**Hand-over note: mobile robot for pallets between production stations**

The customer runs his own assembly halls, has his own fitters and pays for every repair. People now push fixture pallets from station to station. He wants a driverless robot with a powered conveyor deck that takes one pallet on, carries it and hands it over. We would build 200 a year.

**Given by the site**
- The pallet is 320 x 320 mm and weighs 40 kg full.
- Every station hands over at 850 mm above the floor. Stations face each other across the lane, with 600 mm between their conveyor ends, and the robot must serve both sides.
- The floor is level, dry concrete, with door sills up to 5 mm high. The fleet finds its way by code labels on the floor.

**Targets**
- 1 m/s with a full pallet, and a turn on the spot inside an 800 mm circle.
- The pallet clears the deck within 3 s of the station's call.
- 24 V system, 70 W on average, 8 hours on a charge, and it docks itself.
- At most 75 kg without load, for the hall's lifting table.
- People share the lanes: ISO 3691-4 applies, and fingers on the deck must not be drawn in.
- One fitter changes the battery in 10 minutes where the robot stands. A worn conveyor or drive wheel must not mean stripping the machine.

**Money and maker**
- Selling price about 22,000 euro. All tooling together may cost 25,000 euro.
- The maker is a sheet-metal and machining shop. Its tumbler takes nothing longer than 300 mm, so larger edges must be broken by cutter.

The designer's answer:

## What the site asks of the machine

I plan on 60 kg of robot and 40 kg of pallet, 100 kg in all. Three cases decide the design:

- **The sill.** At 5 mm I estimate 8 N m at each drive wheel, so 2 x 8 / 0.075 = 213 N of push.
- **The handover.** With the full pallet's centre over the belt's end axis, 222.5 mm out, the common centre of mass moves 40 x 222.5 / 100 = 89 mm sideways. The rear casters touch the floor at least 118 mm out.
- **A push on the deck.** A high deck on a short base is easy to tip.

## Choices at the brief's limits

| Question | Loses | Wins |
|---|---|---|
| Deck height | A lift: every station is at 850 mm | Fixed column |
| Conveyor | Rollers: three always under the pallet means six rollers and twelve bearings | Two toothed belts, six bearings, with an open middle for stops and sensors |
| Grip | Sprung drive wheels, set to the empty share of about 129 N: the sill asks a friction of 213 / 258 = 0.83 | Rockers that pass payload to the wheels |
| Wheel drive | In-line motor and gearhead, about 180 mm long, runs into the floor camera | Offset spur gears |
| Battery | Lead-acid at 35 Wh/kg and about 90 Wh/l: 22 kg for one fitter to lift, and 8.5 litres, twice the lithium pack's room | Lithium iron phosphate, 6.8 kg |
| Conveyor belt | Endless: the shaft comes out for each change | Belt with a pin joint |
| Skin | Injection moulding: tools for shells over 500 mm wide would use up the tooling money | Vacuum forming |

The belts run across the direction of travel, so the robot drives along the lane and serves both sides without turning. Over its bumpers it is 528 mm wide, which leaves 36 mm each side.

## Grip that grows with the pallet

Each gear case is a rocker, with a drive wheel at its rear and a caster at its nose. Two more casters stand on the chassis. The pivot lies 88 mm ahead of the wheel and 80 mm behind the trailing caster's contact, so the wheel takes 80/168 of the pivot's load. A centred pallet adds 392 x 196/284 x 80/168 / 2 = 64 N to each drive wheel.

A 5 mm sill under one caster tilts its rocker by about 5/168 rad, or 1.7 degrees, of the 3.5 available. The pivot is 170 mm above the floor: when a sill holds a rear caster, the wheel's push lifts the front one and presses the wheel down. With a front caster held, push and hold cancel.

One 16 mm axle carries both rockers. With half the loaded robot, 500 N, acting 61.5 mm outside the bridge's leg, it bends at 77 MPa. A cellular buffer of 8.5 N/mm under each rocker's tail takes up pushes on the deck. A stiffer one would steal the wheel's load in a dip.

## Wheels, belts and stops

| Axis | Needed | Given |
|---|---|---|
| Drive wheel | 8 N m at a sill; 100 x 0.6 x 0.075 / 2 = 2.3 N m to start | 0.48 x 20 x 0.9 = 8.6 N m |
| Conveyor shaft | 392 N x 0.3 friction x 0.024 m = 2.8 N m | 4.6 N m |

The wheel gears are 20:80 and 18:90 teeth, module 1, 20:1 in all. At 3,000 rpm the 150 mm wheel gives 1.18 m/s. At the 25 N m peak the second stage carries 25 / 0.045 = 556 N on a 12 mm face, about 150 MPa at the tooth root, hence hardened alloy steel.

The conveyor's 30-tooth pulleys move 150 mm a turn, 0.25 m/s at 100 rpm. Bought stoppers raise a padded blade 12 mm above the belts at each end. They spring up without power, so the conveyor needs no brake of its own. Guides 324 mm apart hold the pallet sideways.

## Keeping fingers out

An aluminium guard fills the space between the belts. A tube rides freely on the drive shaft and stands still under a finger; the end beam's lip comes within 4 mm of it. Tabs close the wedge at the belts' ends to 2 mm.

## Column and bridge

The column is 180 x 160 mm of 2 mm sheet. A 200 N push at belt height gives 123 N m at the door's lower edge, where I is 3.8 x 10⁶ mm⁴: about 3 MPa. Room for computer, safety controller and contactors sets its size. Below, a folded bridge spans motors, camera and the battery's front. The camera looks through the plate's centre, so a code stays in view during a turn.

## How the pieces are made at 200 a year

| Pieces | Material | Process and what it asks |
|---|---|---|
| Base plate, bridge, column foot and head | Steel S235, 4 to 8 mm | Laser, brake; holes near bends drilled afterwards |
| Column, side frames, end covers | Steel DC01, 1.2 to 3 mm | Laser, brake; long edges that a hand meets broken by cutter |
| Shells, side covers | ABS, 3 and 2.5 mm | Vacuum formed; 3 degrees of draft |
| Gear housings and covers | Aluminium 6061 | Milled; bearing seats in one set-up |
| Gears, layshafts | 42CrMo4 | Turned, hobbed, hardened |
| Shafts, pivot axle | C45 | Turned, ground |
| Drive wheels, tyres | 6061, polyurethane rubber | Turned; tyre cured on |
| Belt rails, wear strips | 6063, HDPE | Sawn profile |
| Bezel, bosses, base lenses | PA12, resin | Printed, without tools |

Motors, casters, stoppers, bearings, belts, battery, drivers and sensors are bought.

## Leads and the stop circuit

Twenty-one leads climb inside the column through three grommets, and six leave it for the deck. Motor leads hang in free bows that follow the rockers. On the deck board some plugs share a size, so each of its leads carries a printed sleeve with its plug's name, and the board shows the same name beside the socket; sleeves and names aren't in the model yet. Stop buttons, bumpers and scanner act on the safety controller directly, past the computer. The bumper serves only the 0.1 m/s creep; from speed the scanner must stop the robot.

## Building it, and opening it again

The chassis takes its rear casters, camera and scanner first. Bridge, axle and rockers go in as one unit, then electronics and column. The deck is built on the bench, bolted on and plugged in. Battery, shells and lids close the machine.

They also come off first. Two screws free the rear lid and shell, and four more free the strap, service panel and pack. With the shells off, one M8 screw releases a drive wheel. Four screws free a deck side cover and with it the belt adjustments.

## Check against the brief

- **Pallet, 850 mm height, both sides:** met as dimensioned. The pallet crosses 78 mm from the belt's end axis to the station, under half its length.
- **600 mm lane, 800 mm circle:** met as dimensioned, 528 mm wide and at most 694 mm swept; to be checked again with the wider stance.
- **1 m/s:** met by calculation, 1.18 m/s.
- **3 s:** 0.3 s for the stop plus 415 / 250 = 1.7 s, without ramps; to be tested.
- **24 V, 8 hours:** met at 70 W with a new pack; 560 of 768 Wh. The average draw is to be tested, and what an aged pack gives before the computer shuts down at 24 V must be worked out.
- **Docking:** rear contacts are fitted; to be tested.
- **Floor codes:** the camera is fitted; reading them at 1 m/s is to be tested.
- **5 mm sills:** to be tested. Torque has only 8 % in hand, and the loaded robot needs a friction of 213 / (2 x 193) = 0.55, so a clean, dry floor. Ballast up to 75 kg raises the 8 N m to 8 x 115 / 100 = 9.2, so the climb must then draw on the motors' peak.
- **75 kg:** estimated at 62 kg with a light pallet and before ballast; to be weighed with it.
- **ISO 3691-4:** missed. The compact, cheaper scanner is not safety-rated for detecting people and sees only 50 degrees to each side. Shared lanes need a rated one: a safety laser scanner of performance level d must take its place, behind a wider window. It is larger, so its room in the nose has to be worked out. The 36 mm beside the stations is also far under the standard's 0.5 m of clearance for people: the buyer must be asked how those stretches can be marked off as hazard zones.
- **Fingers:** gaps of 2 to 4.5 mm as dimensioned; to be tested.
- **Battery in 10 minutes:** six screws; to be timed.
- **Belt and wheel changes:** met. A belt opens at its pin joint once its side cover is off; a wheel needs the shells off and one screw.
- **Price and tooling:** not costed; parts, labour and forming tools must be priced against the 22,000 and 25,000 euro before release. Vacuum forming, printed small parts and folded sheet serve them; the compact scanner's saving is lost.

One weak spot remains. I estimate that 90 N on the empty deck lifts a pair of casters and that 126 N at most tips the robot. Anyone leaning on the deck can do that, so wheels and casters must stand further out and the base must carry ballast, enough for the 200 N that the column is checked for. Even at 75 kg, or 736 N, that takes tipping edges, the lines between neighbouring floor contacts, 200 x 850 / 736 = 231 mm from the centre of mass on every side. The wheels now stand 223 out, but the front and rear casters touch the floor only 168 + 196 = 364 mm apart, so one of these two edges lies at most 182 mm from the centre of mass: 589 x 182 / 850 = 126 N tips 60 kg, or 589 N. Whether the wider stance fits the 600 mm lane and the 800 mm circle must still be checked.

Open points, which the model that follows doesn't show yet:

- **Detecting people:** holds up release.
- **Standing up to a push:** holds up release.
- **Sleeves and names for the deck board's plugs:** to be added.

design.py (build123d, millimetres) builds the pieces and their assembly, and ends with product, the parts list, where each made piece names the folder of its shop programs. Its other words: bodies: what moves as one, the first standing still; joins: how the copies of a body hold; joints: a tree, each at 0 in the pose drawn; stops: copies that meet at the end of a range; couples: gears, screws, belts and cables; rolls: how it runs on the floor; cables: drawn only; order: each copy with the way it comes from, and how far; show: about six seconds of the product at work; along: threaded on before the wire is fixed; carries: the load of its use; yearly: how many are made in a year; spec: the ratings, loads, sizes and flows of such a product; drives: what moves each axis; tools: tool points with their payload. Part 1 of 4:

FILE: design.py
"""Line-side mobile robot: a differential-drive base, a fixed column and a twin-strand belt deck.

x runs along the belts, the robot drives toward -y, z is up from the floor.
"""

import functools
import math

from build123d import *


# ---------------------------------------------------------------- base skin
BASE_R, BASE_HALF, BASE_BLEND = 293, 254, 60  # a circle with a flat on each side
SHELL_Z0, SHELL_Z1, SHELL_T, DRAFT = 48, 189, 3, 3
SHOULDER_R, SHOULDER_FRONT, SHOULDER_REAR, CREASE_R = 233, 46, 36, 7  # slopes in degrees
SHELL_MOUTH_R, SEAM = 202, 0.5
ARCH_R, ARCH_Z = 76, 70
WINDOW_TOP, WINDOW_FOOT, WINDOW_H, WINDOW_R, WINDOW_Z = 80, 64, 38, 9, 94
LENS_ANGLE, LENS_FOOT, LENS_TOP, LENS_H = 25, (50, 186), (70, 169), 17  # degrees from straight ahead; x of its ends
GRILLE_ANGLE, GRILLE_Z, GRILLE_D, GRILLE_PITCH, GRILLE_ROWS = 47, 78, 4, 7, (7, 8, 7)
CHARGE_Z, CHARGE_WINDOW = 68, (96, 26)
LID_R, LID_T = 228, 3
RESET_AT, RESET_D = (155, -22), 16
BUMPER_Z0, BUMPER_PROUD, BUMPER_END = 20, 10, 80  # it switches after 2 mm and gives 8 more, of which a stop from the 0.1 m/s creep takes 7.2

# ---------------------------------------------------------------- chassis
FLOOR_Z0, FLOOR_T, FLOOR_INSET = 25, 5, 13
FLOOR_Z = FLOOR_Z0 + FLOOR_T
RAIL_T, RAIL_H = 3, 16
WHEEL_NOTCH, GEAR_NOTCH = (205, 73), (143, -108)
FRONT_CASTER, REAR_CASTER, REAR_TURN = (118, -184), (134, 180), 57  # the rear brackets are turned, to pass the pack
CASTER_H, CASTER_D, CASTER_W, CASTER_TRAIL, CASTER_WELL, WELL_SLOT = 85, 63, 22, 16, 100, 16  # the front wells are slots, for the rockers' swing
CASTER_BOLTS, CASTER_PLATE_T, CASTER_SPAN, CASTER_WIDTH, CASTER_LEG, CASTER_T = 44, 5, 112, 60, 36, 5
FRONT_LID_SCREW, REAR_LID_SCREW, SHELL_SEAT = (135, -162), (122, 172), SHELL_Z1 - SHELL_T
BRIDGE_HALF, BRIDGE_FOOT, BRIDGE_Y, BRIDGE_T = 120, 141, (-125, 95), 4
BRIDGE_SLOT, BRIDGE_SLOT_Z = (-105, -29), 157.5
BRIDGE_BOLTS = [(s * 132, y) for s in (1, -1) for y in (-115, -14, 38, 86)]
WELD_NUT, WELD_NUT_HOLE = (14, 5.6, 0.9), 10.5  # DIN 929 M8: flats, height and centring collar, and the H11 hole for that collar
CABLE_HOLE, SAFETY_ENTRY, POWER_ENTRY, DATA_ENTRY = 50, (0, -30), (-50, 0), (50, 0)
# x, y and width of each lead in the bridge's three grommets and in the deck's
SAFETY_LEADS = {
    "supply": (-12, -12, 4), "scanner": (0, -12, 3), "control": (12, -12, 3), "left driver": (-14, 0, 4), "front bumper": (0, 0, 4), "right driver": (14, 0, 4),
    "rear bumper": (-7, 12, 4), "reset": (7, 12, 4),
}
POWER_LEADS = {
    "logic": (-14, -6, 4), "contactor": (-6, -14, 4), "drives": (6, -14, 4), "belt drive": (0, 0, 5), "supply": (14, -6, 3), "bus": (14, 6, 3),
    "fuse": (6, 14, 4), "release": (-10, 10, 3),
}
DATA_LEADS = {"radio": (-12, 8, 3), "scanner": (-6, -4, 3), "camera": (0, 8, 4), "control": (6, -4, 3), "supply": (12, 8, 3)}
DECK_LEADS = {"belt drive": (0, 8, 5), "supply": (-11, -4, 3), "bus": (2, -14, 3), "stop supply": (-11, 8, 3), "rear stop": (13, 8, 6.4), "front stop": (13, -4, 6.4)}
DRIVER_SIZE, DRIVER_Y, DRIVER_Z, DRIVER_BOLTS = (104, 70, 28), 57, 96, (94, 56)  # it stands upright beside the pack
DRIVER_PLUGS = {"motor": -40, "encoder": -20, "supply": 0, "bus": 20, "stop": 40}  # up its front edge
CAMERA_HOLE, CAMERA_Z, CAMERA_HALF, CAMERA_FOOT, CAMERA_WIDTH = 70, 102, 44, 64, 50
CAMERA_BOLTS = [(s * 56, y) for s in (1, -1) for y in (-16, 16)]
CAMERA_DOWELS = [(56, 0), (-56, 0)]
CAMERA_SCREWS, RING_SCREWS = 28, [(27, 0), (-27, 0)]
SCANNER_Y, SCANNER_Z, SCANNER_SIZE = -260, 50, 50
SCANNER_BOLTS = [(s * 34, SCANNER_Y + 11) for s in (1, -1)]
SCANNER_SCREWS = [(s * 18, 64) for s in (1, -1)]
BATTERY_SIZE, BATTERY_Y, STRAP_Y, STRAP_W, THIN_T = (160, 200, 136), 138, 114, 24, 1.5  # 768 Wh in 4.35 litres
STRAP_BOLTS = [(s * 92, STRAP_Y) for s in (1, -1)]
PANEL_Y, PANEL_HALF, PANEL_FOOT, PANEL_TOP, PANEL_T = 262, 56, 19, 80, 3
PANEL_BOLTS = [(s * 44, 249.5) for s in (1, -1)]
CHARGE_BLOCK, CHARGE_BOSS, CONTACT_SIZE, CONTACT_X = (108, 24, 16), (72, 20, 5), (30, 18, 3), 23
CHARGE_SCREWS = [(s * 47, CHARGE_Z) for s in (1, -1)]
LID_BRACKET_Y, LID_BRACKET_W, LID_BRACKET_T, LID_BRACKET_BOLTS = (104, 130, 182), 40, 4, (24, 112)  # y of its toe, wall and tip; span and y of its screws
FUSE_SIZE, FUSE_X, FUSE_Z, FUSE_BOLTS = (26, 70, 26), 135, 140, 36  # the holder of a MIDI fuse, ISO 8820-5
TRAY_Y, TRAY_Z, TRAY_T, TRAY_FLANGE, TRAY_BOLTS = (-226, -127), 102, 2, (146, 28), [(-115, z) for z in (120, 165)]  # a flange's tip and width; y and z of the screws
POWER_AT, POWER_SIZE, POWER_BOLTS = (-52, -182), (116, 84), (106, 74)
CONTROL_AT, IO_SIZE, IO_BOLTS = (62, -169), (96, 58), (88, 50)
RADIO_AT, RADIO_BOLTS = (66, -219), 56
BOARD_T, SPACER_H, STANDOFF_H, LIGHT_SIZE = 1.6, 8, 10, (58, 16)
BLOCK_X, BLOCK_Y = 227, 100
POWER_PLUGS = {
    "battery": (-38, 31), "contactor": (-12, 31), "left drive": (11, 33), "belt drive": (27, 33), "right drive": (43, 33),
    "brake release": (-52, 12), "computer": (-38, -36), "ring light": (-27, -36), "radio": (-16, -36),
    "safety unit": (4, -36), "deck board": (15, -36), "scanner": (26, -36), "control board": (37, -36),
}
CONTROL_PLUGS = {
    "supply": (-33, 23), "left driver": (9, 23), "right driver": (21, 23), "deck": (33, 23), "battery": (42, 4), "computer": (-33, -23),
    "safety unit": (-19, -23), "left light": (12, -23), "right light": (22, -23), "speaker": (33, -23),
}
DECK_PLUGS = {
    "supply": (-31, 23), "lamp 1": (3, 23), "lamp 2": (13, 23), "lamp 3": (23, 23), "lamp 4": (33, 23), "belt driver": (42, 4), "stop supply": (42, -12),
    "sensor 1": (-33, -23), "sensor 2": (-21, -23), "sensor 3": (-9, -23), "stop 1": (10, -23), "stop 2": (26, -23),
}

# ---------------------------------------------------------------- drive module
# Its frame: the origin lies on the wheel's axis in the robot's middle plane, X points aft, Y up and Z outward.
WHEEL_D, TYRE_T, WHEEL_X0, WHEEL_W = 150, 8, 203, 40
AXLE_Z = WHEEL_D / 2
CAP_D, CAP_X = 118, 247.5
WEB_X, WEB_HOLES = (211, 236), (6, 25, 76)  # count, size and pitch circle of the holes that lighten it
RIM_GROOVES, RIM_GROOVE_DEPTH = [(8, 14), (26, 32)], 2
MODULE, BACKLASH = 1, 0.1
Z_PINION, Z_FIRST, Z_LAY, Z_OUTPUT = 20, 80, 18, 90  # 4 x 5 = 20:1
LAY_AT = (-MODULE * (Z_LAY + Z_OUTPUT) / 2, 0)
MOTOR_AT = (LAY_AT[0] - 14, 48)  # 50 from the layshaft
COVER_X, SPLIT_X, CHAMBER_X, HOUSING_X, BOSS_X = 146, 162, 188, 201, 209
CASE_OUTLINE = [(-76, -54), (56, -54), (56, 50), (-22, 82), (-104, 82), (-104, -32)]
CASE_SCREWS = [(-94, -31), (-29, -46), (46, -44), (45, 42), (-24, 72), (-97, 35)]
CASE_DOWELS, CASE_JACKS = [(49, -28), (-8, 61)], [(49, 28), (-76, -46)]  # two M5 threads push the cover off
FILL_AT, FILL_TAP, FILL_DEPTH = (-45, 13), 14, 43  # the grease plug, over the first gear
CHAMBERS = [((0, 0), 48), (LAY_AT, 43), (MOTOR_AT, 14)]
BOSS_D, SEAL = 50, (25, 35, 7)
# Each gear case is a rocker with the drive wheel at its rear and a front caster at its nose; the rear casters sit on the chassis. So the robot stands on four
# stiff points, and the drive wheels follow dips and sills and take their share of the payload. The pivot lies high: when a sill holds the caster back,
# the wheel's push lifts the caster and presses the wheel down
PIVOT_AT, PIVOT_D, BUSH, SWING = (-88, 95), 16, (18, 24, 17), 3.5  # a bush's outside, flange and length; degrees each way
PIVOT_PLAY, PIVOT_TAP, PIVOT_SPACER = 0.2, 18, (22, 16.5)  # beside each bush's flange; a spacer's outside and bore
LUG_R, PAD_END, PAD_Y = 14, -157, (-13, CASTER_H - AXLE_Z)
ARM_T, ARM_BOLTS, ARM_TAP = 6, [(x, y) for x in (171, 192) for y in (-124, -148)], 14
TAIL_END, TAIL_Y, TAIL_SLOT, TAIL_TRAVEL = 112, (-15, -3), (25, 12), (11.7, 11.3)  # its way down to the guide post's shoulder, and up to the rubber buffer
GUIDE_AT, GUIDE_D, GUIDE_COLLAR_D, GUIDE_TAP = (181.5, 92), 10, 28, 13
BUFFER_D, BUFFER_T = 20, 6
# The tail rests on the pitch buffer, which takes up a push on the deck from the first degree, and is soft enough to leave the wheel its grip in a dip
PITCH_BUFFER, PITCH_GRIP = (24, 16, 25), 0.5  # its bore grips the post
MOTOR_FLANGE, MOTOR_PILOT, MOTOR_PCD, MOTOR_SHAFT = 60, 50, 70, 8  # 60 mm servo flange
MOTOR_PARTS = (78, 30, 22)  # lengths of motor, brake and encoder
B6004, B6002, B6000 = (20, 42, 12, 27), (15, 32, 9, 20.4), (10, 26, 8, 15.1)  # bore, outside, width, inner ring
SEAT, SLIP, TIGHT = 0.01, 0.02, 0.01  # a k6 bearing seat lies over size; a sliding seat, and an M7 bore, under it
GRIP = 0.03  # a gear's seat lies so much over its ground bore; the fit carries the torque, and the key backs it
END_FLOAT = 0.2  # behind an outer ring, so that closing a housing doesn't clamp the balls; the bearings are sealed, with C3 play

# ---------------------------------------------------------------- column
COLUMN_W, COLUMN_D, COLUMN_T, COLUMN_R = 180, 160, 2, 3
FOOT_SIZE, HEAD_SIZE = (240, 190, 6), (196, 176, 8)
COLUMN_Z0, COLUMN_Z1 = SHELL_Z1 + FOOT_SIZE[2], 714
FOOT_BOLTS = [(s * 103, y) for s in (1, -1) for y in (-75, -25, 25, 75)]
FOOT_DOWELS = [(103, 0), (-103, 0)]
HEAD_BOLTS = 120  # a square
DOOR_SIZE, DOOR_OPENING, DOOR_Z, DOOR_BOLTS = (168, 340), (128, 300), 385, (148, 150)
SWITCH_PANEL, SWITCH_OPENING, SWITCH_Z, SWITCH_BOLTS = (144, 90), (104, 62), 615, (124, 66)
MAIN_SWITCH_X, MAIN_SWITCH_SIZE, RELEASE_X, BLOCK_SIZE = -21, (56, 56, 50), 32, (30, 30, 34)
SAFETY_SIZE, SAFETY_Z, SAFETY_BOLTS = (46, 114, 99), 320, 60  # on the column's front wall, behind the door
COMPUTER_SIZE, COMPUTER_X, COMPUTER_BOLTS = (100, 34, 56), 54, 112  # on edge beside the safety unit, with its plugs toward the door
COMPUTER_PLUG, COMPUTER_PLUGS = (12, 16, 32), {"control": -36, "scanner": -18, "radio": 0, "camera": 18, "supply": 36}
CONTACTOR_SIZE, CONTACTOR_X, CONTACTOR_Z, CONTACTOR_BOLTS = (64, 44, 62), 28, 450, 78
RESISTOR_SIZE, RESISTOR_Z, RESISTOR_BOLTS = (15, 36, 14), 514, 27

# ---------------------------------------------------------------- deck
DECK_L, DECK_W, DECK_Z0, DECK_Z1, DECK_R = 510, 470, 720, 880, 25
SIDE_DEPTH, SIDE_T, SIDE_EDGE = 38, 2.5, 6
END_TOP, END_T, END_R, BEAM_Z, BEAM_T = 805, 1.2, 22, (790, 834), 2
LAMP_X, LAMP_Z, LAMP_H, LAMP_DEPTH = 190, 764, 20, 20
CLIP_X, CLIP_SIZE, CLIP_RISE, CLIP_BORE = (-90, -150), 12, 3.5, 3  # the clips of a lamp's lead in the rear cover
STOP_BUTTON_AT, STOP_NOTCH, STOP_HEAD = (115, 213), (48, 11), 28
PLATE_Z0, PLATE_T, PLATE_SIZE = COLUMN_Z1 + HEAD_SIZE[2], 6, (456, 392)
PLATE_Z = PLATE_Z0 + PLATE_T
FRAME_Y, FRAME_T, FRAME_TOP, FRAME_OUT, FRAME_END = 165, 3, 858, 196, 251
FRAME_SOLE, FRAME_LEDGE, FRAME_TAB = 215, 172, (796, 847.5)
FRAME_LOW = 848.5  # beside the guides' flares the frame stays under the pallet
FRAME_BOLTS = [(x, s * 184) for s in (1, -1) for x in (-180, -65, 65, 180)]
END_BOLTS = [(x, y) for x in (118, 215) for y in (-150, 150)] + [(20, -150), (20, 150)]
BEAM_SCREW, JACK_Y, JACK_DROP, JACK_TAP = (187, 838), 177, 10, 14  # the jack screw passes under the axle
BOSS_LOW_X, BOSS_HIGH_X, BOSS_Y, BOSS_SIZE = 202, 55, 184, (16, 14)  # the side cover's bosses lie on the frame's sole and under its ledge
BELT_TOP, BELT_Y, BELT_W, BELT_BACK, TOOTH_H, PITCH = 850, 150, 25, 1, 1.2, 5  # T5
PULLEY_Z, PULLEY_D, PULLEY_W, PULLEY_X = 30, 46.85, 27, 222.5  # T5, 30 teeth; the belt is 1040 long
SHAFT_Z = BELT_TOP - BELT_BACK - PULLEY_D / 2
JACK_Z = SHAFT_Z - JACK_DROP
SHAFT_D, SHAFT_TAIL = 18, 12
SHAFT_TUBE, TUBE_WALL, TUBE_BUSH = (22, 264), 1.5, (20, 26, 12)  # the tube rides freely on the shaft, and stands still under a finger
BLOCK_PILOT, BLOCK_BOLTS, TENSION = 37, (26, 14), 8  # both studs stand toward the deck's middle
SMALL_Z, SMALL_D, SMALL_BELT_W, SMALL_CENTRES, SMALL_Y = 25, 38.6, 10, 102.5, 186  # AT5-330
GEARMOTOR_Z, GEARMOTOR_FLANGE, GEARMOTOR_PCD, GEARMOTOR_SLIDE = 768, 60, 70, (-9, 3)  # its screws stand clear of pulley and belt
GEARMOTOR_X = -PULLEY_X + math.sqrt(SMALL_CENTRES**2 - (SHAFT_Z - GEARMOTOR_Z) ** 2)
PROFILE, STRAND_L, STRAND_Z, CROSS_X = 30, 384, 827, 125  # 30 x 30, slot 8
STRIP_Z, STRIP_BEVEL = STRAND_Z + PROFILE / 2, 60
STRIP_SCREWS = [(k * 160, 0) for k in (0, 1, -1)]  # so close that the wear strip stays flat when it is warm
GUARD_W, GUARD_T, GUARD_BOLTS = 266, 2, 180
GUARD_APRON, GUARD_GAP, EYE_SLOT = (-207, 812), 2, (24, 16)  # x and lower edge of the flange beside the shaft; the gap round a stop
STOPPER_X, STOPPER_BOLTS, STROKE = 162, 84, 15
BLADE_X, BLADE_W, BLADE_Z, BLADE_TOP, BLADE_T = 176, 160, 835, 862, 3
STOP_PAD, STOP_FACE_T = (156, 20, 8), 1.2  # it fills the guard's slot over the whole stroke
NIP_X, NIP_Z, NIP_SCREWS = (145, 170, 247), (798, 812, 837), (153, 184)
NIP_TAB, NIP_TOP, BEAM_STEP = (238.5, 253), 848, (137, 846)  # the tab stands 2 off the belt, and reaches over a step in the end beam
BEAM_LIP = (15, 132)  # how far it reaches in, to 4 off the shaft's tube, and its half width
EYES = [(-NIP_SCREWS[1], -1), (0, 1), (NIP_SCREWS[1], 1)]  # place along the belt, and the strand that carries the sensor
EYE_Y, EYE_Z = 113, 814
GUIDE_L, GUIDE_Y, FLARE, LINER_T, GUIDE_CAP_T, GUIDE_BOLTS = 420, 162, (45, 10), 15, 5, (-150, 150)
LINER_L = 496
DECK_BOARD_AT, BELT_DRIVER_AT, BELT_DRIVER_BOLTS = (0, -106), (0, 108), 86
PALLET, PALLET_H = 320, 20

# ---------------------------------------------------------------- standard screws: head diameter, height, key
CAP_HEADS = {3: (5.5, 3, 2.5), 4: (7, 4, 3), 5: (8.5, 5, 4), 6: (10, 6, 5), 8: (13, 8, 6)}
BUTTON_HEADS = {3: (5.7, 1.65, 2), 4: (7.6, 2.2, 2.5), 5: (9.5, 2.75, 3), 6: (10.5, 3.3, 4), 8: (14, 4.4, 5)}
SUNK_HEADS = {3: (6.72, 1.86, 2), 4: (8.96, 2.48, 2.5), 5: (11.2, 3.1, 3), 8: (17.92, 4.96, 5)}
WASHERS = {4: (9, 4.3, 0.8), 5: (10, 5.3, 1), 6: (12, 6.4, 1.6), 8: (16, 8.4, 1.6)}  # ISO 7089: outside, bore, thickness
CLINCH_NUTS = {3: (6.3, 1.5, 4.2), 4: (7.9, 2, 5.4), 5: (8.7, 2, 6.4)}  # body, height, hole in the sheet
CLINCH_HOLE = {d: sizes[2] for d, sizes in CLINCH_NUTS.items()}
THREAD = {3: 0.5, 4: 0.7, 5: 0.8, 6: 1, 8: 1.25, 12: 1}
CLEAR = {3: 3.4, 4: 4.5, 5: 5.5, 6: 6.6, 8: 9}
INSERT_D, INSERT_L = 6, 8  # M5, for plastics
CENTRE_D = 3
EDGE_BREAK = 0.3  # on cut edges that a hand meets; small pieces are tumbled instead
KEY_DEPTHS = {3: (1.8, 1.4), 4: (2.5, 1.8), 5: (3, 2.3), 6: (3.5, 2.8)}  # DIN 6885, by width: in the shaft and in the hub

UP, DOWN = (Align.CENTER, Align.CENTER, Align.MIN), (Align.CENTER, Align.CENTER, Align.MAX)
SIDES = (1, -1)
CORNERS = [(1, -1), (-1, -1), (1, 1), (-1, 1)]


# ================================================================ sketches and features
def grid(width, height, at=(0, 0)):
    return [(at[0] + sx * width / 2, at[1] + sy * height / 2) for sx, sy in CORNERS]


def pair(span, at=(0, 0)):
    return [(at[0] + s * span / 2, at[1]) for s in SIDES]


def lifted(points, z):
    return [(x, y, z) for x, y in points]


def outline(points, radius=0, plane=Plane.XY):
    """A polygon; a corner's third number is a radius of its own."""
    with BuildSketch() as s:
        Polygon(*[p[:2] for p in points], align=None)
        for x, y, *own in points:
            if r := own[0] if own else radius:
                fillet(s.vertices().sort_by_distance((x, y, 0))[0], r)
    face = s.face()
    return plane * (face if face.normal_at().Z > 0 else -face)


def half_section(points):
    """(radius, z) corners of a turned piece."""
    return outline(points, plane=Plane.XZ)


def folded(points, t, r, plane=Plane.XZ):
    """The section of sheet t thick, bent to inside radius r, that lies on the left of the line through points."""
    corners = [Vector(p) for p in points]
    ways = [(b - a).normalized() for a, b in zip(corners, corners[1:])]
    near, far = [], []
    for p, a, b in zip(corners, ways[:1] + ways, ways + ways[-1:]):
        turn = a.cross(b).Z
        q = p + Vector(-a.Y - b.Y, a.X + b.X) * (t / (1 + a.dot(b)))
        radii = (0, 0) if abs(turn) < 1e-6 else (r + t, r) if turn > 0 else (r, r + t)
        near.append((p.X, p.Y, radii[0]))
        far.append((q.X, q.Y, radii[1]))
    return outline(near + far[::-1], plane=plane)


def facing_y(y, z=0.0):
    """A plane across y, whose sketch coordinates are x and the height above z; it looks toward -y."""
    return Plane((0, y, z), (1, 0, 0), (0, -1, 0))


def facing_x(x, y=0.0, z=0.0):
    """A plane across x, whose sketch coordinates count from y and z; it looks toward +x."""
    return Plane((x, y, z), (0, 1, 0), (1, 0, 0))


def block(x, y, z, mode=Mode.ADD):
    """A box between the limits given for each axis."""
    with Locations((sum(x) / 2, sum(y) / 2, sum(z) / 2)):
        Box(abs(x[1] - x[0]), abs(y[1] - y[0]), abs(z[1] - z[0]), mode=mode)


def round_bar(d, z0, z1, at=((0, 0),), mode=Mode.ADD):
    with Locations(*lifted(at, min(z0, z1))):
        Cylinder(d / 2, abs(z1 - z0), align=UP, mode=mode)


def bore(d, z0, z1, at=((0, 0),)):
    round_bar(d, z0, z1, at, Mode.SUBTRACT)


def holes(d, at, plane=Plane.XY, depth=None):
    with Locations(plane), Locations(*at):
        Hole(d / 2, depth)


def blind_taps(d, depth, at, plane):
    """Threads that go in from the plane, drilled three pitches deeper."""
    holes(d, at, plane, depth)
    holes(d - THREAD[d], at, plane, depth + 3 * THREAD[d])


def countersinks(d, at, plane, sunk=0.0, depth=None):
    with Locations(plane), Locations(*at):
        CounterSinkHole(CLEAR[d] / 2, SUNK_HEADS[d][0] / 2 + sunk, depth, 90)


def lead_in(d, z, way, at=((0, 0),), size=0.5):
    """The chamfer at the mouth of a bore that goes in along way (1 or -1) from z."""
    with Locations(*[Pos(x, y, z) * Rot(0 if way > 0 else 180, 0, 0) for x, y in at]):
        Cone(d / 2 + size, d / 2, size, align=UP, mode=Mode.SUBTRACT)


def centre_hole(z):
    """For the tailstock, in the end that looks toward +z."""
    with Locations((0, 0, z)):
        Cone(0, CENTRE_D / 2, CENTRE_D / 2 / math.tan(math.radians(30)), align=DOWN, mode=Mode.SUBTRACT)


def key_seat(d, width, z, length):
    """DIN 6885 seat on the +x side of a shaft."""
    with BuildSketch(Plane.YZ.offset(d / 2 - KEY_DEPTHS[width][0])) as s:
        with Locations((0, z)):
            SlotOverall(length, width, rotation=90)
    extrude(s.sketch, d, dir=(1, 0, 0), mode=Mode.SUBTRACT)


def keyway(d, width):
    """DIN 6885 keyway on the +x side of a bore."""
    block((0, d / 2 + KEY_DEPTHS[width][1]), (-width / 2, width / 2), (-300, 300), Mode.SUBTRACT)


def polar(r, angle):
    return r * math.cos(angle), r * math.sin(angle)


def involute(module, teeth, backlash, tip):
    """The outline of a 20 degree spur gear, with a tooth on +x."""
    pitch = module * teeth / 2
    base, root = pitch * math.cos(math.radians(20)), pitch - 1.25 * module
    start = max(base, root)
    roll = lambda r: math.tan(a := math.acos(base / r)) - a
    thick = module * math.pi / 2 - backlash
    half = lambda r: thick / (2 * pitch) + roll(pitch) - roll(r)
    radii, step = (start, (2 * start + tip) / 3, tip), 2 * math.pi / teeth
    edges = []
    for k in range(teeth):
        a = k * step
        edges += [Edge.make_three_point_arc(*[polar(r, a + s * half(r)) for r in radii]) for s in SIDES]
        edges.append(Edge.make_three_point_arc(*[polar(tip, a + s * half(tip)) for s in (-1, 0, 1)]))
        edges.append(Edge.make_line(polar(root, a + half(start)), polar(root, a + step - half(start))))
        if start > root:
            edges += [Edge.make_line(polar(root, a + s * half(start)), polar(start, a + s * half(start))) for s in SIDES]
    face = Face(Wire(edges))
    return face if face.normal_at().Z > 0 else -face


def cut_teeth(gear, z0, z1):
    """Takes the tooth gaps out of a turned blank."""
    with BuildSketch(Plane.XY.offset(z0)) as gaps:
        Circle(gear.bounding_box().max.X + 2)
        add(gear, mode=Mode.SUBTRACT)
    extrude(gaps.sketch, z1 - z0, dir=(0, 0, 1), mode=Mode.SUBTRACT)


def switch_hole(at, plane):
    """IEC 60947-5-1: 22.4, with the notch that keeps the switch from turning."""
    with BuildSketch(plane) as s:
        with Locations(at):
            Circle(11.2)
            Rectangle(3.4, 12.9, align=(Align.CENTER, Align.MAX))
    extrude(s.sketch, 4, both=True, mode=Mode.SUBTRACT)


def flipped(z):
    """The underside at z, seen from below."""
    return Plane((0, 0, z), (1, 0, 0), (0, 0, -1))


def at_angle(angle, distance=0.0):
    """An upright plane that looks outward, at an angle from straight ahead."""
    return Plane(Rot(0, 0, angle) * facing_y(-distance).location)


# ================================================================ base skin
def base_outline(inset=0.0):
    with BuildSketch() as s:
        Circle(BASE_R - inset)
        Rectangle(2 * (BASE_HALF - inset), 3 * BASE_R, mode=Mode.INTERSECT)
        fillet([v for v in s.vertices() if abs(v.Y) > 1], BASE_BLEND - inset)
    return s.sketch


@functools.cache
def shell_body(inset=0.0, below=0.0):
    """The base's outer shape from the shell's lower edge up, or the room that lies inset inside it."""
    height, lean = SHELL_Z1 - SHELL_Z0, math.radians(DRAFT)
    front, rear = (1 / math.tan(math.radians(a)) for a in (SHOULDER_FRONT, SHOULDER_REAR))
    rise = 2 * SHOULDER_R / (front + rear)
    spread = math.radians(90 - (SHOULDER_FRONT + SHOULDER_REAR) / 2)
    apex = Pos(0, rise * front - SHOULDER_R, height + rise) * Rot((SHOULDER_FRONT - SHOULDER_REAR) / 2, 0, 0)
    reach = rise + 2 * height
    with BuildPart() as p:
        foot = Pos(0, 0, -below) * base_outline(inset / math.cos(lean) - below * math.tan(lean))
        extrude(foot, height + below - inset, taper=DRAFT)
        with Locations(apex * Pos(0, 0, -inset / math.sin(spread))):
            Cone(reach * math.tan(spread), 0, reach, align=DOWN, mode=Mode.INTERSECT)
        shoulder = max((f for f in p.faces() if 0.3 < f.normal_at().Z < 0.95), key=lambda f: f.area)
        others = [e for f in p.faces() if not f.is_same(shoulder) for e in f.edges()]
        fillet([e for e in shoulder.edges() if any(e.is_same(o) for o in others)], CREASE_R - inset)
    return p.part


LID_SCREWS = [(s * x, y) for x, y in (FRONT_LID_SCREW, REAR_LID_SCREW) for s in SIDES]
GRILLE = [
    ((k - (count - 1) / 2) * GRILLE_PITCH, GRILLE_Z - SHELL_Z0 + (row - 1) * (GRILLE_PITCH - 1))
    for row, count in enumerate(GRILLE_ROWS)
    for k in range(count)
]


def window_outline(grow=0.0):
    top, foot, z = WINDOW_TOP / 2 + grow, WINDOW_FOOT / 2 + grow, WINDOW_Z - SHELL_Z0
    low, high = z - WINDOW_H / 2 - grow, z + WINDOW_H / 2 + grow
    return outline([(-foot, low), (foot, low), (top, high), (-top, high)], WINDOW_R + grow)


def lens_outline(side, gap=0.0, below=0.0):
    """The right (1) or left (-1) one, seen from the front."""
    foot = [(side * (x - 2 * s * gap + (x - top) * below / LENS_H), -below) for x, top, s in zip(LENS_FOOT, LENS_TOP, (-1, 1))]
    top = [(side * (x - 2 * s * gap), LENS_H - gap, 12) for x, s in zip(LENS_TOP, (-1, 1))]
    return outline(foot + top[::-1])


def arch_outline():
    with BuildSketch() as s:
        with Locations((0, ARCH_Z - SHELL_Z0 - ARCH_R)):
            SlotCenterToCenter(2 * ARCH_R, 2 * ARCH_R, rotation=90)
    return s.sketch


def charge_window():
    with BuildSketch() as s:
        with Locations((0, CHARGE_Z - SHELL_Z0)):
            RectangleRounded(*CHARGE_WINDOW, 5)
    return s.sketch


@functools.cache
def half_shell(side):
    """The front (-1) or rear (1) half, with its wheel arches, mouth and screw holes."""
    with BuildPart() as p:
        add(shell_body())
        add(shell_body(SHELL_T, 5), mode=Mode.SUBTRACT)
        block((-400, 400), (side * SEAM, side * 400), (-10, 200), Mode.INTERSECT)
        extrude(Plane.YZ * arch_outline(), 300, both=True, mode=Mode.SUBTRACT)
        bore(2 * SHELL_MOUTH_R, 100, 200)
        holes(6, [(x, y) for x, y in LID_SCREWS if y * side > 0], Plane.XY.offset(SHELL_Z1 - SHELL_Z0), 10)
    return p.part


def make_front_shell():
    with BuildPart() as p:
        add(half_shell(-1))
        extrude(at_angle(0, 250) * window_outline(), 60, mode=Mode.SUBTRACT)
        for s in SIDES:
            extrude(at_angle(0, 200) * lens_outline(s, below=2), 100, mode=Mode.SUBTRACT)
            holes(GRILLE_D, GRILLE, at_angle(s * GRILLE_ANGLE, BASE_R), 20)
    return p.part


def make_rear_shell():
    with BuildPart() as p:
        add(half_shell(1))
        extrude(at_angle(180, 250) * charge_window(), 60, mode=Mode.SUBTRACT)
        for s in SIDES:
            holes(GRILLE_D, GRILLE, at_angle(180 + s * GRILLE_ANGLE, BASE_R), 20)  # air outlets
    return p.part


def skirt(inset):
    """The cone of the shell's round wall, inset from its outside."""
    lean = math.tan(math.radians(DRAFT))
    return Solid.make_cone(BASE_R - inset + 10 * lean, BASE_R - inset - 90 * lean, 100, Plane.XY.offset(-10).rotated((0, 0, 90)))


GLUE = 0.1  # bond line
LENS_BACK = 279


@functools.cache
def make_right_base_lens():
    """A light guide that fills the notch in the shell's edge; its rim is glued inside the wall."""
    with BuildPart() as p:
        extrude(at_angle(0, 200) * lens_outline(1, gap=0.3), 100)
        add(skirt(0), mode=Mode.INTERSECT)
        with BuildPart():
            block(LENS_TOP, (-300, -200), (0, LENS_H + 7))
            add(skirt(SHELL_T + GLUE), mode=Mode.INTERSECT)
        add(skirt(SHELL_T + 2.5), mode=Mode.SUBTRACT)
        with Locations(Rot(0, 0, LENS_ANGLE)):  # lands for the light board
            for s in SIDES:
                block((s * (LIGHT_SIZE[0] / 2 - 4), s * LIGHT_SIZE[0] / 2), (-287, -LENS_BACK), (2, 2 + LIGHT_SIZE[1]))
    return p.part


def make_left_base_lens():
    with BuildPart() as p:
        add(make_right_base_lens())
        mirror(about=Plane.YZ, mode=Mode.REPLACE)
    return p.part


def make_sensor_bezel():
    """A black hood round the scanner's head, glued behind the window."""
    with BuildPart() as p:
        extrude(at_angle(0, 250) * window_outline(6), 60)
        add(skirt(SHELL_T + GLUE), mode=Mode.INTERSECT)
        add(skirt(SHELL_T + 2.5), mode=Mode.SUBTRACT)
        with BuildPart():
            extrude(at_angle(0, 250) * window_outline(-0.3), 60)
            add(skirt(0.5), mode=Mode.INTERSECT)
            add(skirt(SHELL_T + 2.5), mode=Mode.SUBTRACT)
        extrude(at_angle(0, 250) * window_outline(-2.3), 60, mode=Mode.SUBTRACT)
    return p.part


SPEAKER_D, SPEAKER_H, SPEAKER_SEAT = 36, 9, 283


def make_speaker_holder():
    """A sound chamber behind the grille, with a pocket for the speaker."""
    z = GRILLE_Z - SHELL_Z0
    with BuildPart() as p:
        with BuildSketch(at_angle(0, SPEAKER_SEAT - 5)):
            with Locations((0, z)):
                RectangleRounded(66, SPEAKER_D + 6, 12)
        extrude(amount=20)
        add(skirt(SHELL_T + GLUE), mode=Mode.INTERSECT)
        with BuildSketch(at_angle(0, SPEAKER_SEAT)):
            with Locations((0, z)):
                RectangleRounded(57, SPEAKER_D - 6, 8)
        extrude(amount=20, mode=Mode.SUBTRACT)
        holes(SPEAKER_D + 0.4, [(0, z)], at_angle(0, SPEAKER_SEAT - 5), 5)
    return p.part


@functools.cache
def make_shell_block():
    """Glued inside the shell's flat side; it reaches over the bumper rail and drops onto a pin in the base plate."""
    lean = math.tan(math.radians(DRAFT))
    wall = lambda z: BASE_HALF - SHELL_T - GLUE - BLOCK_X - (z + FLOOR_Z - SHELL_Z0) * lean
    with BuildPart() as p:
        side = [(-7, 0), (8, 0), (8, 19, 2), (wall(19), 19), (wall(50), 50), (wall(50) - 4, 50), (-7, 24, 4)]
        extrude(outline(side, plane=Plane.XZ), 12, both=True)
        bore(5.5, 0, 9)
        lead_in(5.5, 0, 1, size=1)
    return p.part


def half_lid(side):
    """The front (-1) or rear (1) half, which comes off past the column; the seam between them is hair fine."""
    with BuildPart() as p:
        with BuildSketch():
            Circle(LID_R)
            RectangleRounded(FOOT_SIZE[0] + 2, FOOT_SIZE[1] + 2, 7, mode=Mode.SUBTRACT)
            with Locations((0, side * (LID_R + SEAM / 2))):
                Rectangle(3 * LID_R, 2 * LID_R, mode=Mode.INTERSECT)
        extrude(amount=LID_T)
        holes(CLEAR[5], [(x, y) for x, y in LID_SCREWS if y * side > 0])
    return p.part


def make_lid():
    with BuildPart() as p:
        add(half_lid(-1))
        holes(RESET_D + 0.3, [RESET_AT])
    return p.part


def make_rear_lid():
    return half_lid(1)


def edge_band(outside, inside):
    """The front half of a band that follows the base's outline."""
    with BuildSketch() as s:
        add(base_outline(outside))
        add(base_outline(inside), mode=Mode.SUBTRACT)
        with Locations((0, -BUMPER_END - 200)):
            Rectangle(700, 400, mode=Mode.INTERSECT)
    return s.sketch


@functools.cache
def make_bumper():
    """Bought safety edge; its maker vulcanises it to the rail's contour, so it lies there without strain."""
    with BuildPart() as p:
        extrude(edge_band(-BUMPER_PROUD, FLOOR_INSET), SHELL_Z0 - BUMPER_Z0 - 0.5)
        foot = p.faces().sort_by(Axis.Z)[0].edges()
        fillet([e for e in foot if e.distance_to(base_outline(-BUMPER_PROUD).wire()) < 0.01 and e.length > 20], 8)
    return p.part


# ================================================================ chassis
def make_base_plate():
    with BuildPart() as p:
        with BuildSketch() as plan:
            add(base_outline(FLOOR_INSET))
            (wheel_x, wheel_y), (gear_x, gear_y) = WHEEL_NOTCH, GEAR_NOTCH
            notch = [(gear_x, gear_y, 8), (wheel_x, gear_y, 8), (wheel_x, -wheel_y, 4), (300, -wheel_y), (300, wheel_y), (gear_x, wheel_y, 8)]
            for s in SIDES:
                add(outline([(s * x, *rest) for x, *rest in notch]), mode=Mode.SUBTRACT)
            fillet([v for v in plan.vertices() if abs(v.X) > wheel_x + 10 and math.isclose(abs(v.Y), wheel_y)], 4)
            with Locations(*CASTERS[:2]):
                SlotCenterToCenter(WELL_SLOT, CASTER_WELL, rotation=90, mode=Mode.SUBTRACT)
        extrude(amount=FLOOR_T)
        holes(CAMERA_HOLE, [(0, 0)])
        holes(CASTER_WELL, CASTERS[2:])
        holes(CLEAR[5], GUIDE_SCREWS)
        holes(4, CAMERA_BOLTS + CAMERA_DOWELS + SCANNER_BOLTS)
        holes(5, STRAP_BOLTS + PANEL_BOLTS + BRIDGE_BOLTS + LID_BRACKET_HOLES + SHELL_PINS)
    return p.part


CASTERS = [(s * x, y) for x, y in (FRONT_CASTER, REAR_CASTER) for s in SIDES]
SHELL_PINS, GUIDE_SCREWS = grid(2 * BLOCK_X, 2 * BLOCK_Y), pair(2 * GUIDE_AT[0], (0, GUIDE_AT[1]))
LID_BRACKET_HOLES = [p for x, _ in LID_SCREWS[2:] for p in pair(LID_BRACKET_BOLTS[0], (x, LID_BRACKET_BOLTS[1]))]


@functools.cache
def make_bumper_rail():
    with BuildPart() as p:
        extrude(edge_band(FLOOR_INSET, FLOOR_INSET + RAIL_T), RAIL_H)
    return p.part


@functools.cache
def make_caster_bracket():
    """For a rear caster, which is screwed on from below, through its well."""
    half, top, seat, leg = CASTER_SPAN / 2, CASTER_H + CASTER_T - FLOOR_Z, CASTER_WIDTH / 2, CASTER_LEG / 2
    flank = [(half + 1, leg), (half - 2 * CASTER_T - 2, leg), (seat + 2, seat, 6), (-seat - 2, seat, 6), (2 * CASTER_T + 2 - half, leg), (-half - 1, leg)]
    with BuildPart() as p:
        extrude(folded([(half, 0), (half, top), (-half, top), (-half, 0)], CASTER_T, CASTER_T), seat + 1, both=True)
        extrude(outline(flank + [(x, -y, *r) for x, y, *r in flank[::-1]]), top, mode=Mode.INTERSECT)
        holes(5, grid(CASTER_BOLTS, CASTER_BOLTS))
    return p.part


FUSE_SCREWS = [(s * (FUSE_X - REAR_LID_SCREW[0]), FUSE_Z + k * FUSE_BOLTS / 2) for s in SIDES for k in SIDES]


@functools.cache
def make_lid_bracket():
    """Reaches over the rear caster to carry shell and lid, and holds a fuse; two pairs of threads let it serve either side."""
    (toe, wall, tip), t, top = LID_BRACKET_Y, LID_BRACKET_T, SHELL_SEAT - FLOOR_Z
    with BuildPart() as p:
        extrude(folded([(toe, 0), (wall, 0), (wall, top - t), (tip, top - t)], t, t, Plane.YZ), LID_BRACKET_W / 2, both=True)
        fillet(p.faces().sort_by(Axis.Y)[-1].edges().filter_by(Axis.Z), 12)
        holes(CLEAR[5], pair(LID_BRACKET_BOLTS[0], (0, LID_BRACKET_BOLTS[1])))
        holes(5, [(0, REAR_LID_SCREW[1])])
        holes(4, FUSE_SCREWS, facing_y(wall - t, -FLOOR_Z), t)
    return p.part


def top_hat(half, foot, height, t):
    """Outer half width, reach of the feet and overall height."""
    right = [(foot, t), (half, t), (half, height)]
    return folded(right + [(-x, z) for x, z in right[::-1]], t, t)


DRIVER_SCREWS = grid(*DRIVER_BOLTS[::-1], (DRIVER_Y, DRIVER_Z))


def make_bridge():
    """Carries the column over the motors and the camera, and hangs on the rockers' axle; the wheel drivers shed their heat into its legs."""
    with BuildPart() as p:
        section = Pos(0, BRIDGE_Y[0]) * top_hat(BRIDGE_HALF, BRIDGE_FOOT, SHELL_Z1 - FLOOR_Z, BRIDGE_T)
        extrude(section, BRIDGE_Y[1] - BRIDGE_Y[0], dir=(0, 1, 0))
        (y0, y1), top = BRIDGE_SLOT, BRIDGE_SLOT_Z - FLOOR_Z
        extrude(outline([(y0, -1), (y1, -1), (y1, top, 8), (y0, top, 8)], plane=Plane.YZ), 200, both=True, mode=Mode.SUBTRACT)
        legs = facing_x(0, 0, -FLOOR_Z)
        holes(PIVOT_D, [(PIVOT_AT[0], AXLE_Z + PIVOT_AT[1])], legs, 200)
        holes(CLEAR[4], DRIVER_SCREWS, legs, 200)
        holes(5, TRAY_BOLTS, legs, 200)
        holes(CLEAR[5], BRIDGE_BOLTS)
        holes(WELD_NUT_HOLE, FOOT_BOLTS)
        holes(6, FOOT_DOWELS)
        holes(CABLE_HOLE, [SAFETY_ENTRY, POWER_ENTRY, DATA_ENTRY])
    return p.part


def make_camera_bracket():
    with BuildPart() as p:
        extrude(top_hat(CAMERA_HALF, CAMERA_FOOT, CAMERA_Z - FLOOR_Z, 2), CAMERA_WIDTH / 2, both=True)
        holes(22, [(0, 0)])
        holes(CLEAR[3], grid(CAMERA_SCREWS, CAMERA_SCREWS) + RING_SCREWS)
        holes(CLEAR[4], CAMERA_BOLTS)
        holes(4, CAMERA_DOWELS)
    return p.part


def make_scanner_bracket():
    """The origin lies under the scanner's back; the upright slots set its height and roll."""
    with BuildPart() as p:
        extrude(folded([(-24, 0), (2, 0), (2, 46)], 2, 2, Plane.YZ), 42, both=True)
        holes(CLEAR[4], [(x, y - SCANNER_Y - SCANNER_SIZE / 2) for x, y in SCANNER_BOLTS])
        with BuildSketch(Plane.XZ):
            with Locations(*[(x, z - FLOOR_Z) for x, z in SCANNER_SCREWS]):
                SlotCenterToCenter(2, CLEAR[3], rotation=90)
        extrude(amount=5, both=True, mode=Mode.SUBTRACT)
    return p.part


PAD_T, LIP_GAP = 3, 2  # the foam pads under the strap and on the lips, as squeezed; each is cut 1 thicker


def make_battery_tray():
    """Its padded lips hold the pack fore and aft; the strap's screws hold it by its ears."""
    half, reach = BATTERY_SIZE[0] / 2, BATTERY_SIZE[1] / 2 + LIP_GAP + THIN_T
    ear = STRAP_Y - BATTERY_Y
    with BuildPart() as p:
        extrude(folded([(-reach, 16), (-reach, 0), (reach, 0), (reach, 16)], THIN_T, THIN_T, Plane.YZ), half, both=True)
        with BuildSketch():
            with Locations((0, ear)):
                RectangleRounded(2 * STRAP_BOLTS[0][0] + 16, STRAP_W, 3)
        extrude(amount=THIN_T)
        holes(CLEAR[5], [(x, ear) for x, _ in STRAP_BOLTS])
    return p.part


@functools.cache
def make_tray_pad():
    with BuildPart() as p:
        Box(BATTERY_SIZE[0] - 16, 10, LIP_GAP + 1, align=UP)
    return p.part


def make_battery_strap():
    with BuildPart() as p:
        half, foot = BATTERY_SIZE[0] / 2 + THIN_T + 0.5, STRAP_BOLTS[0][0] + 8
        extrude(top_hat(half, foot, BATTERY_SIZE[2] + PAD_T + THIN_T, THIN_T), STRAP_W / 2, both=True)
        holes(CLEAR[5], [(x, 0) for x, _ in STRAP_BOLTS])
    return p.part


def make_battery_pad():
    with BuildPart() as p:
        Box(BATTERY_SIZE[0] - 16, STRAP_W - 2, PAD_T + 1, align=UP)
    return p.part


def make_service_panel():
    """Carries the charge block, whose boss and terminals stand in a notch; the origin lies under its outer face."""
    with BuildPart() as p:
        extrude(folded([(-PANEL_FOOT, 0), (0, 0), (0, PANEL_TOP - FLOOR_Z)], PANEL_T, PANEL_T, Plane.YZ), PANEL_HALF, both=True)
        holes(CLEAR[5], [(x, y - PANEL_Y) for x, y in PANEL_BOLTS])
        upright = facing_y(0, -FLOOR_Z)
        x, low = CHARGE_BOSS[0] / 2 + 0.5, CHARGE_Z - CHARGE_BOSS[1] / 2 - 0.5
        extrude(outline([(-x, low, 3), (x, low, 3), (x, PANEL_TOP + 1), (-x, PANEL_TOP + 1)], plane=upright), 5, both=True, mode=Mode.SUBTRACT)
        holes(CLINCH_HOLE[4], CHARGE_SCREWS, upright, 5)
    return p.part


def make_charge_block():
    """Insulates the two contacts, which lie in its pockets; its boss keeps their nuts and lugs off the panel."""
    length, width, height = CHARGE_BLOCK
    with BuildPart() as p:
        Box(length, width, height, align=UP)
        with BuildSketch():
            RectangleRounded(*CHARGE_BOSS[:2], 3)
        extrude(amount=-CHARGE_BOSS[2])
        with BuildSketch(Plane.XY.offset(height)):
            with Locations(*pair(2 * CONTACT_X)):
                RectangleRounded(CONTACT_SIZE[0] + 0.6, CONTACT_SIZE[1] + 0.6, 3.5)
        extrude(amount=-2, mode=Mode.SUBTRACT)
        holes(CLEAR[4], pair(2 * CONTACT_X))
        with Locations(*[(x, 0, height) for x, _ in CHARGE_SCREWS]):
            CounterBoreHole(CLEAR[4] / 2, 4, 7)
    return p.part


@functools.cache
def make_charge_contact():
    with BuildPart() as p:
        with BuildSketch():
            RectangleRounded(*CONTACT_SIZE[:2], 3.5)
        extrude(amount=CONTACT_SIZE[2])
        countersinks(4, [(0, 0)], Plane.XY.offset(CONTACT_SIZE[2]))
    return p.part


STANDOFFS = grid(*POWER_BOLTS, POWER_AT) + grid(*IO_BOLTS, CONTROL_AT)


def make_electronics_tray():
    """Hangs on the bridge's legs over the front casters, and shields the boards from what these throw up; its flanges carry shell and lid."""
    (front, rear), (tip, width), t, top = TRAY_Y, TRAY_FLANGE, TRAY_T, SHELL_SEAT - TRAY_Z
    half, ear, low, high = BRIDGE_HALF + t, BRIDGE_SLOT[0] - 1, 4 * t, top - 4 * t
    y0, y1 = (FRONT_LID_SCREW[1] + s * width / 2 for s in (-1, 1))
    right = [(half, 0), (half, top - t), (tip, top - t)]
    side = [(front, -1), (rear, -1), (rear, low, 2), (ear, low, 4), (ear, high, 4), (y1, high, 2), (y1, top + 1), (y0, top + 1), (y0, high, 6), (front, 2 * low, 6)]
    with BuildPart() as p:
        extrude(folded([(-x, z) for x, z in right[::-1]] + right, t, t), 300, both=True)
        extrude(outline(side, plane=Plane.YZ), 200, both=True, mode=Mode.INTERSECT)
        fillet([e for e in p.edges().filter_by(Axis.Z) if abs(e.center().X) > tip - 0.1], 6)
        holes(CLEAR[5], TRAY_BOLTS, facing_x(0, 0, -TRAY_Z), 200)
        holes(CLINCH_HOLE[5], LID_SCREWS[:2])
        holes(CLINCH_HOLE[3], STANDOFFS)
        holes(4, pair(RADIO_BOLTS, RADIO_AT))  # for flush-head clinch studs
    return p.part


def board(size, bolts=None):
    with BuildPart() as p:
        Box(*size, BOARD_T, align=UP)
        if bolts:
            holes(3.2, grid(*bolts))
    return p.part


def make_power_board():
    return board(POWER_SIZE, POWER_BOLTS)


def make_control_board():
    return board(IO_SIZE, IO_BOLTS)


def make_deck_board():
    return board(IO_SIZE, IO_BOLTS)


@functools.cache
def make_light_board():
    return board(LIGHT_SIZE)


# ================================================================ drive module
CHAMBER = CHAMBER_X - SPLIT_X
CASE_TOP = max(y for _, y in CASE_OUTLINE)
ARM_TAPS = [(y, x - SPLIT_X) for x, y in ARM_BOLTS]

def housing_outline():
    """The gear case with its tail aft, the pivot's lug on top, and the caster arm's pad in front."""
    a, b, c, d, _, f = CASE_OUTLINE
    (back, _), (front, _) = b, f
    tail = [(back, TAIL_Y[0], 9), (TAIL_END, TAIL_Y[0], 2), (TAIL_END, TAIL_Y[1], 2), (back, TAIL_Y[1], 9)]
    rear, top = (v + LUG_R for v in PIVOT_AT)
    lug = [(rear, CASE_TOP, 9), (rear, top, LUG_R), (front, top, LUG_R)]
    pad = [(front, PAD_Y[1], 9), (PAD_END, PAD_Y[1], 2), (PAD_END, PAD_Y[0], 2), (front, PAD_Y[0], 9)]
    return outline([a, b, *tail, c, d, *lug, *pad, f], 10)


def chamber_outline():
    with BuildSketch() as s:
        for centre, r in CHAMBERS:
            with Locations(centre):
                Circle(r)
        fillet([v for v in s.vertices() if sum(abs(math.dist((v.X, v.Y), c) - r) < 0.01 for c, r in CHAMBERS) > 1], 3)
    return s.sketch


@functools.cache
def make_right_gear_housing():
    """The rocker and gear case in one; the origin lies on the wheel's axis, in the face that takes the cover.

    The bearings are pressed onto their shafts and slide in its H7 seats; the lip seal goes in from outside.
    """
    thick, boss, seat = HOUSING_X - SPLIT_X, BOSS_X - SPLIT_X, CHAMBER + B6004[2]
    with BuildPart() as p:
        extrude(housing_outline(), thick)
        round_bar(BOSS_D, thick, boss)
        extrude(chamber_outline(), CHAMBER, mode=Mode.SUBTRACT)
        bore(B6004[1], CHAMBER, seat)
        bore(B6004[1] - 5, seat, seat + 0.5)
        bore(SEAL[0] + 5, 0, boss)
        bore(SEAL[1], boss - SEAL[2], boss)
        lead_in(SEAL[1], boss, -1)
        bore(B6000[1], CHAMBER, CHAMBER + B6000[2], [LAY_AT])
        bore(B6000[1] - 5, CHAMBER, CHAMBER + B6000[2] + 1, [LAY_AT])
        bore(BUSH[0], 0, thick, [PIVOT_AT])
        lead_in(B6004[1], CHAMBER, 1)
        lead_in(B6000[1], CHAMBER, 1, [LAY_AT])
        lead_in(BUSH[0], 0, 1, [PIVOT_AT])
        lead_in(BUSH[0], thick, -1, [PIVOT_AT])
        blind_taps(4, 12, CASE_SCREWS, Plane.XY)
        bore(5, 0, 10, CASE_DOWELS)
        bore(4.8, 0, 12, CASE_DOWELS)
        with BuildSketch(facing_y(sum(TAIL_Y) / 2)):
            with Locations((GUIDE_AT[1], GUIDE_AT[0] - SPLIT_X)):
                SlotOverall(*TAIL_SLOT)
        extrude(amount=10, both=True, mode=Mode.SUBTRACT)
        holes(8, [FILL_AT], facing_y(CASE_TOP), FILL_TAP)
        holes(8 - THREAD[8], [FILL_AT], facing_y(CASE_TOP), FILL_DEPTH)
        blind_taps(6, ARM_TAP, [(u, -z) for u, z in ARM_TAPS], Plane((0, PAD_Y[1], 0), (1, 0, 0), (0, 1, 0)))
    return p.part


def make_left_gear_housing():
    with BuildPart() as p:
        add(make_right_gear_housing())
        mirror(about=Plane.YZ, mode=Mode.REPLACE)
    return p.part


MOTOR_HOLES = grid(MOTOR_PCD / math.sqrt(2), MOTOR_PCD / math.sqrt(2))
MOTOR_BOLTS = [(MOTOR_AT[0] + x, MOTOR_AT[1] + y) for x, y in MOTOR_HOLES]


@functools.cache
def make_right_gear_cover():
    """Carries the motor and the inboard bearings; the origin lies in the face that meets the housing."""
    back = COVER_X - SPLIT_X
    with BuildPart() as p:
        extrude(outline(CASE_OUTLINE, 10), back)
        for (_, outside, width, _), centre in ((B6004, (0, 0)), (B6000, LAY_AT)):
            bore(outside, 0, -width - END_FLOAT, [centre])
            bore(outside - 5, 0, -width - 1, [centre])
            lead_in(outside, 0, -1, [centre])
        bore(24, 0, back, [MOTOR_AT])
        bore(MOTOR_PILOT, back, back + 3.5, [MOTOR_AT])
        lead_in(MOTOR_PILOT, back, 1, [MOTOR_AT])
        holes(5, MOTOR_BOLTS + CASE_JACKS + CASE_DOWELS)
        holes(CLEAR[4], CASE_SCREWS)
        bore(8, back, back + 5, CASE_SCREWS)
    return p.part


def make_left_gear_cover():
    with BuildPart() as p:
        add(make_right_gear_cover())
        mirror(about=Plane.YZ, mode=Mode.REPLACE)
    return p.part


def stepped(steps, start=0.0, hole=0.0, edge=0.5):
    """The half section of a turned piece from (diameter, end) steps, its two ends chamfered."""
    points, z = [], start
    for d, end in steps:
        points += [(d / 2, z), (d / 2, end)]
        z = end
    (r0, z0), (r1, z1), r = points[0], points[-1], hole / 2
    outside = [(r0 - edge, z0), (r0, z0 + edge), *points[1:-1], (r1, z1 - edge), (r1 - edge, z1)]
    return outside + ([(r + edge, z1), (r, z1 - edge), (r, z0 + edge), (r + edge, z0)] if hole else [(0, z1), (0, z0)])


# The shafts and gears have z = 0 in the plane between housing and cover.
OUTPUT_Z, FIRST_Z = (12, 24, CHAMBER), (0, 1, 10)
WHEEL_KEY_Z, GEAR_KEY_Z = sum(WEB_X) / 2 - SPLIT_X - 0.5, OUTPUT_Z[0] + 7
SHAFT_END, HUB_TAP = WEB_X[1] - SPLIT_X - 0.5, 16
LAY_D, LAY_KEY = 12, (FIRST_Z[2] / 2, 8)
OUTPUT_BORE = B6004[0] + 2 * SEAT  # it passes over the bearing's seat
WHEEL_SEATS = [(B6004[0] + SEAT, -B6004[2], 0), (OUTPUT_BORE + GRIP, OUTPUT_Z[0], CHAMBER), (B6004[0] + SEAT, CHAMBER, CHAMBER + B6004[2]),
               (B6004[0] - SLIP, CHAMBER + B6004[2], SHAFT_END)]
WHEEL_KEYS = [(GEAR_KEY_Z, 12), (WHEEL_KEY_Z, 22)]


def wheel_shaft_section():
    inboard, *outboard = [(d, end) for d, _, end in WHEEL_SEATS]
    return stepped([inboard, (24, OUTPUT_Z[0]), *outboard], -B6004[2])


@functools.cache
def make_wheel_shaft():
    with BuildPart() as p:
        revolve(half_section(wheel_shaft_section()), Axis.Z)
        for z, length in WHEEL_KEYS:
            key_seat(B6004[0], 6, z, length)
        blind_taps(8, HUB_TAP, [(0, 0)], Plane.XY.offset(SHAFT_END))
    return p.part


def gear_blank(teeth):
    return MODULE * (teeth + 2)


def gear_outline(teeth):
    return involute(MODULE, teeth, BACKLASH, tip=gear_blank(teeth) / 2 + 0.1)


def output_gear_section():
    return stepped([(gear_blank(Z_OUTPUT), OUTPUT_Z[1]), (26, OUTPUT_Z[2])], OUTPUT_Z[0], OUTPUT_BORE, 0.3)


@functools.cache
def make_output_gear():
    with BuildPart() as p:
        revolve(half_section(output_gear_section()), Axis.Z)
        cut_teeth(gear_outline(Z_OUTPUT), *OUTPUT_Z[:2])
        keyway(B6004[0], 6)
    return p.part


def first_gear_section():
    return stepped([(15, FIRST_Z[1]), (gear_blank(Z_FIRST), FIRST_Z[2])], FIRST_Z[0], LAY_D, 0.3)


@functools.cache
def make_first_gear():
    with BuildPart() as p:
        revolve(half_section(first_gear_section()), Axis.Z)
        cut_teeth(gear_outline(Z_FIRST), *FIRST_Z[1:])
        keyway(LAY_D, 4)
    return p.part


LAY_TEETH = (FIRST_Z[2], CHAMBER - 1)


def layshaft_section():
    d, _, width, _ = B6000
    steps = [(d + SEAT, 0), (LAY_D + GRIP, FIRST_Z[2]), (gear_blank(Z_LAY), LAY_TEETH[1]), (14, CHAMBER - 0.2), (d + SEAT, CHAMBER + width)]
    return stepped(steps, -width)


@functools.cache
def make_layshaft():
    """The second stage's pinion is cut on it."""
    with BuildPart() as p:
        revolve(half_section(layshaft_section()), Axis.Z)
        cut_teeth(gear_outline(Z_LAY), *LAY_TEETH)
        key_seat(LAY_D, 4, *LAY_KEY)
    return p.part


PINION_Z, PINION_HUB, PINION_SCREW_Z, PINION_KEY = (-10, 0.5, 10.5), 17, -5, (0.5, 16)


def pinion_section():
    return stepped([(PINION_HUB, PINION_Z[1]), (gear_blank(Z_PINION), PINION_Z[2])], PINION_Z[0], MOTOR_SHAFT, 0.3)


@functools.cache
def make_motor_pinion():
    """The key carries the torque; the set screw, opposite, only holds it along the shaft."""
    with BuildPart() as p:
        revolve(half_section(pinion_section()), Axis.Z)
        cut_teeth(gear_outline(Z_PINION), *PINION_Z[1:])
        keyway(MOTOR_SHAFT, 3)
        holes(4, [(0, PINION_SCREW_Z)], Plane.YZ.offset(-PINION_HUB / 2), PINION_HUB / 2)
    return p.part


def sleeve_section():
    return stepped([(SEAL[0], WEB_X[0] - CHAMBER_X - B6004[2])], 0, B6004[0])


@functools.cache
def make_seal_sleeve():
    """The lip seal runs on it, and it spaces the wheel from the bearing."""
    with BuildPart() as p:
        revolve(half_section(sleeve_section()), Axis.Z)
    return p.part


RIM_R, DISH_R = WHEEL_D / 2 - TYRE_T, CAP_D / 2 + 1
WEB_Z = tuple(x - WHEEL_X0 for x in WEB_X)


def rim_line():
    """The rim with its two grooves, which key the tyre against side loads; the land between them is knurled against creep."""
    floor = RIM_R - RIM_GROOVE_DEPTH
    return [(RIM_R, 0), *[p for z0, z1 in RIM_GROOVES for p in ((RIM_R, z0), (floor, z0), (floor, z1), (RIM_R, z1))], (RIM_R, WHEEL_W)]


def wheel_section():
    r, (z0, z1) = B6004[0] / 2, WEB_Z
    rim = [(DISH_R, 0), *rim_line(), (DISH_R, WHEEL_W)]
    return rim + [(DISH_R, z1), (r + 0.5, z1), (r, z1 - 0.5), (r, z0 + 0.5), (r + 0.5, z0), (DISH_R, z0)]


WEB_HOLE_PLACES = [polar(WEB_HOLES[2] / 2, (k + 0.5) * 2 * math.pi / WEB_HOLES[0]) for k in range(WEB_HOLES[0])]


@functools.cache
def make_wheel():
    with BuildPart() as p:
        revolve(half_section(wheel_section()), Axis.Z)
        keyway(B6004[0], 6)
        holes(WEB_HOLES[1], WEB_HOLE_PLACES)
    return p.part


def tyre_section():
    r, crown = WHEEL_D / 2, 0.6
    tread = [(r - crown, 0, 2.5), (r, WHEEL_W / 2), (r - crown, WHEEL_W, 2.5)]
    return half_section([*tread, *rim_line()[::-1]])


@functools.cache
def make_tyre():
    with BuildPart() as p:
        revolve(tyre_section(), Axis.Z)
    return p.part


CAP_H = CAP_X - WEB_X[1]
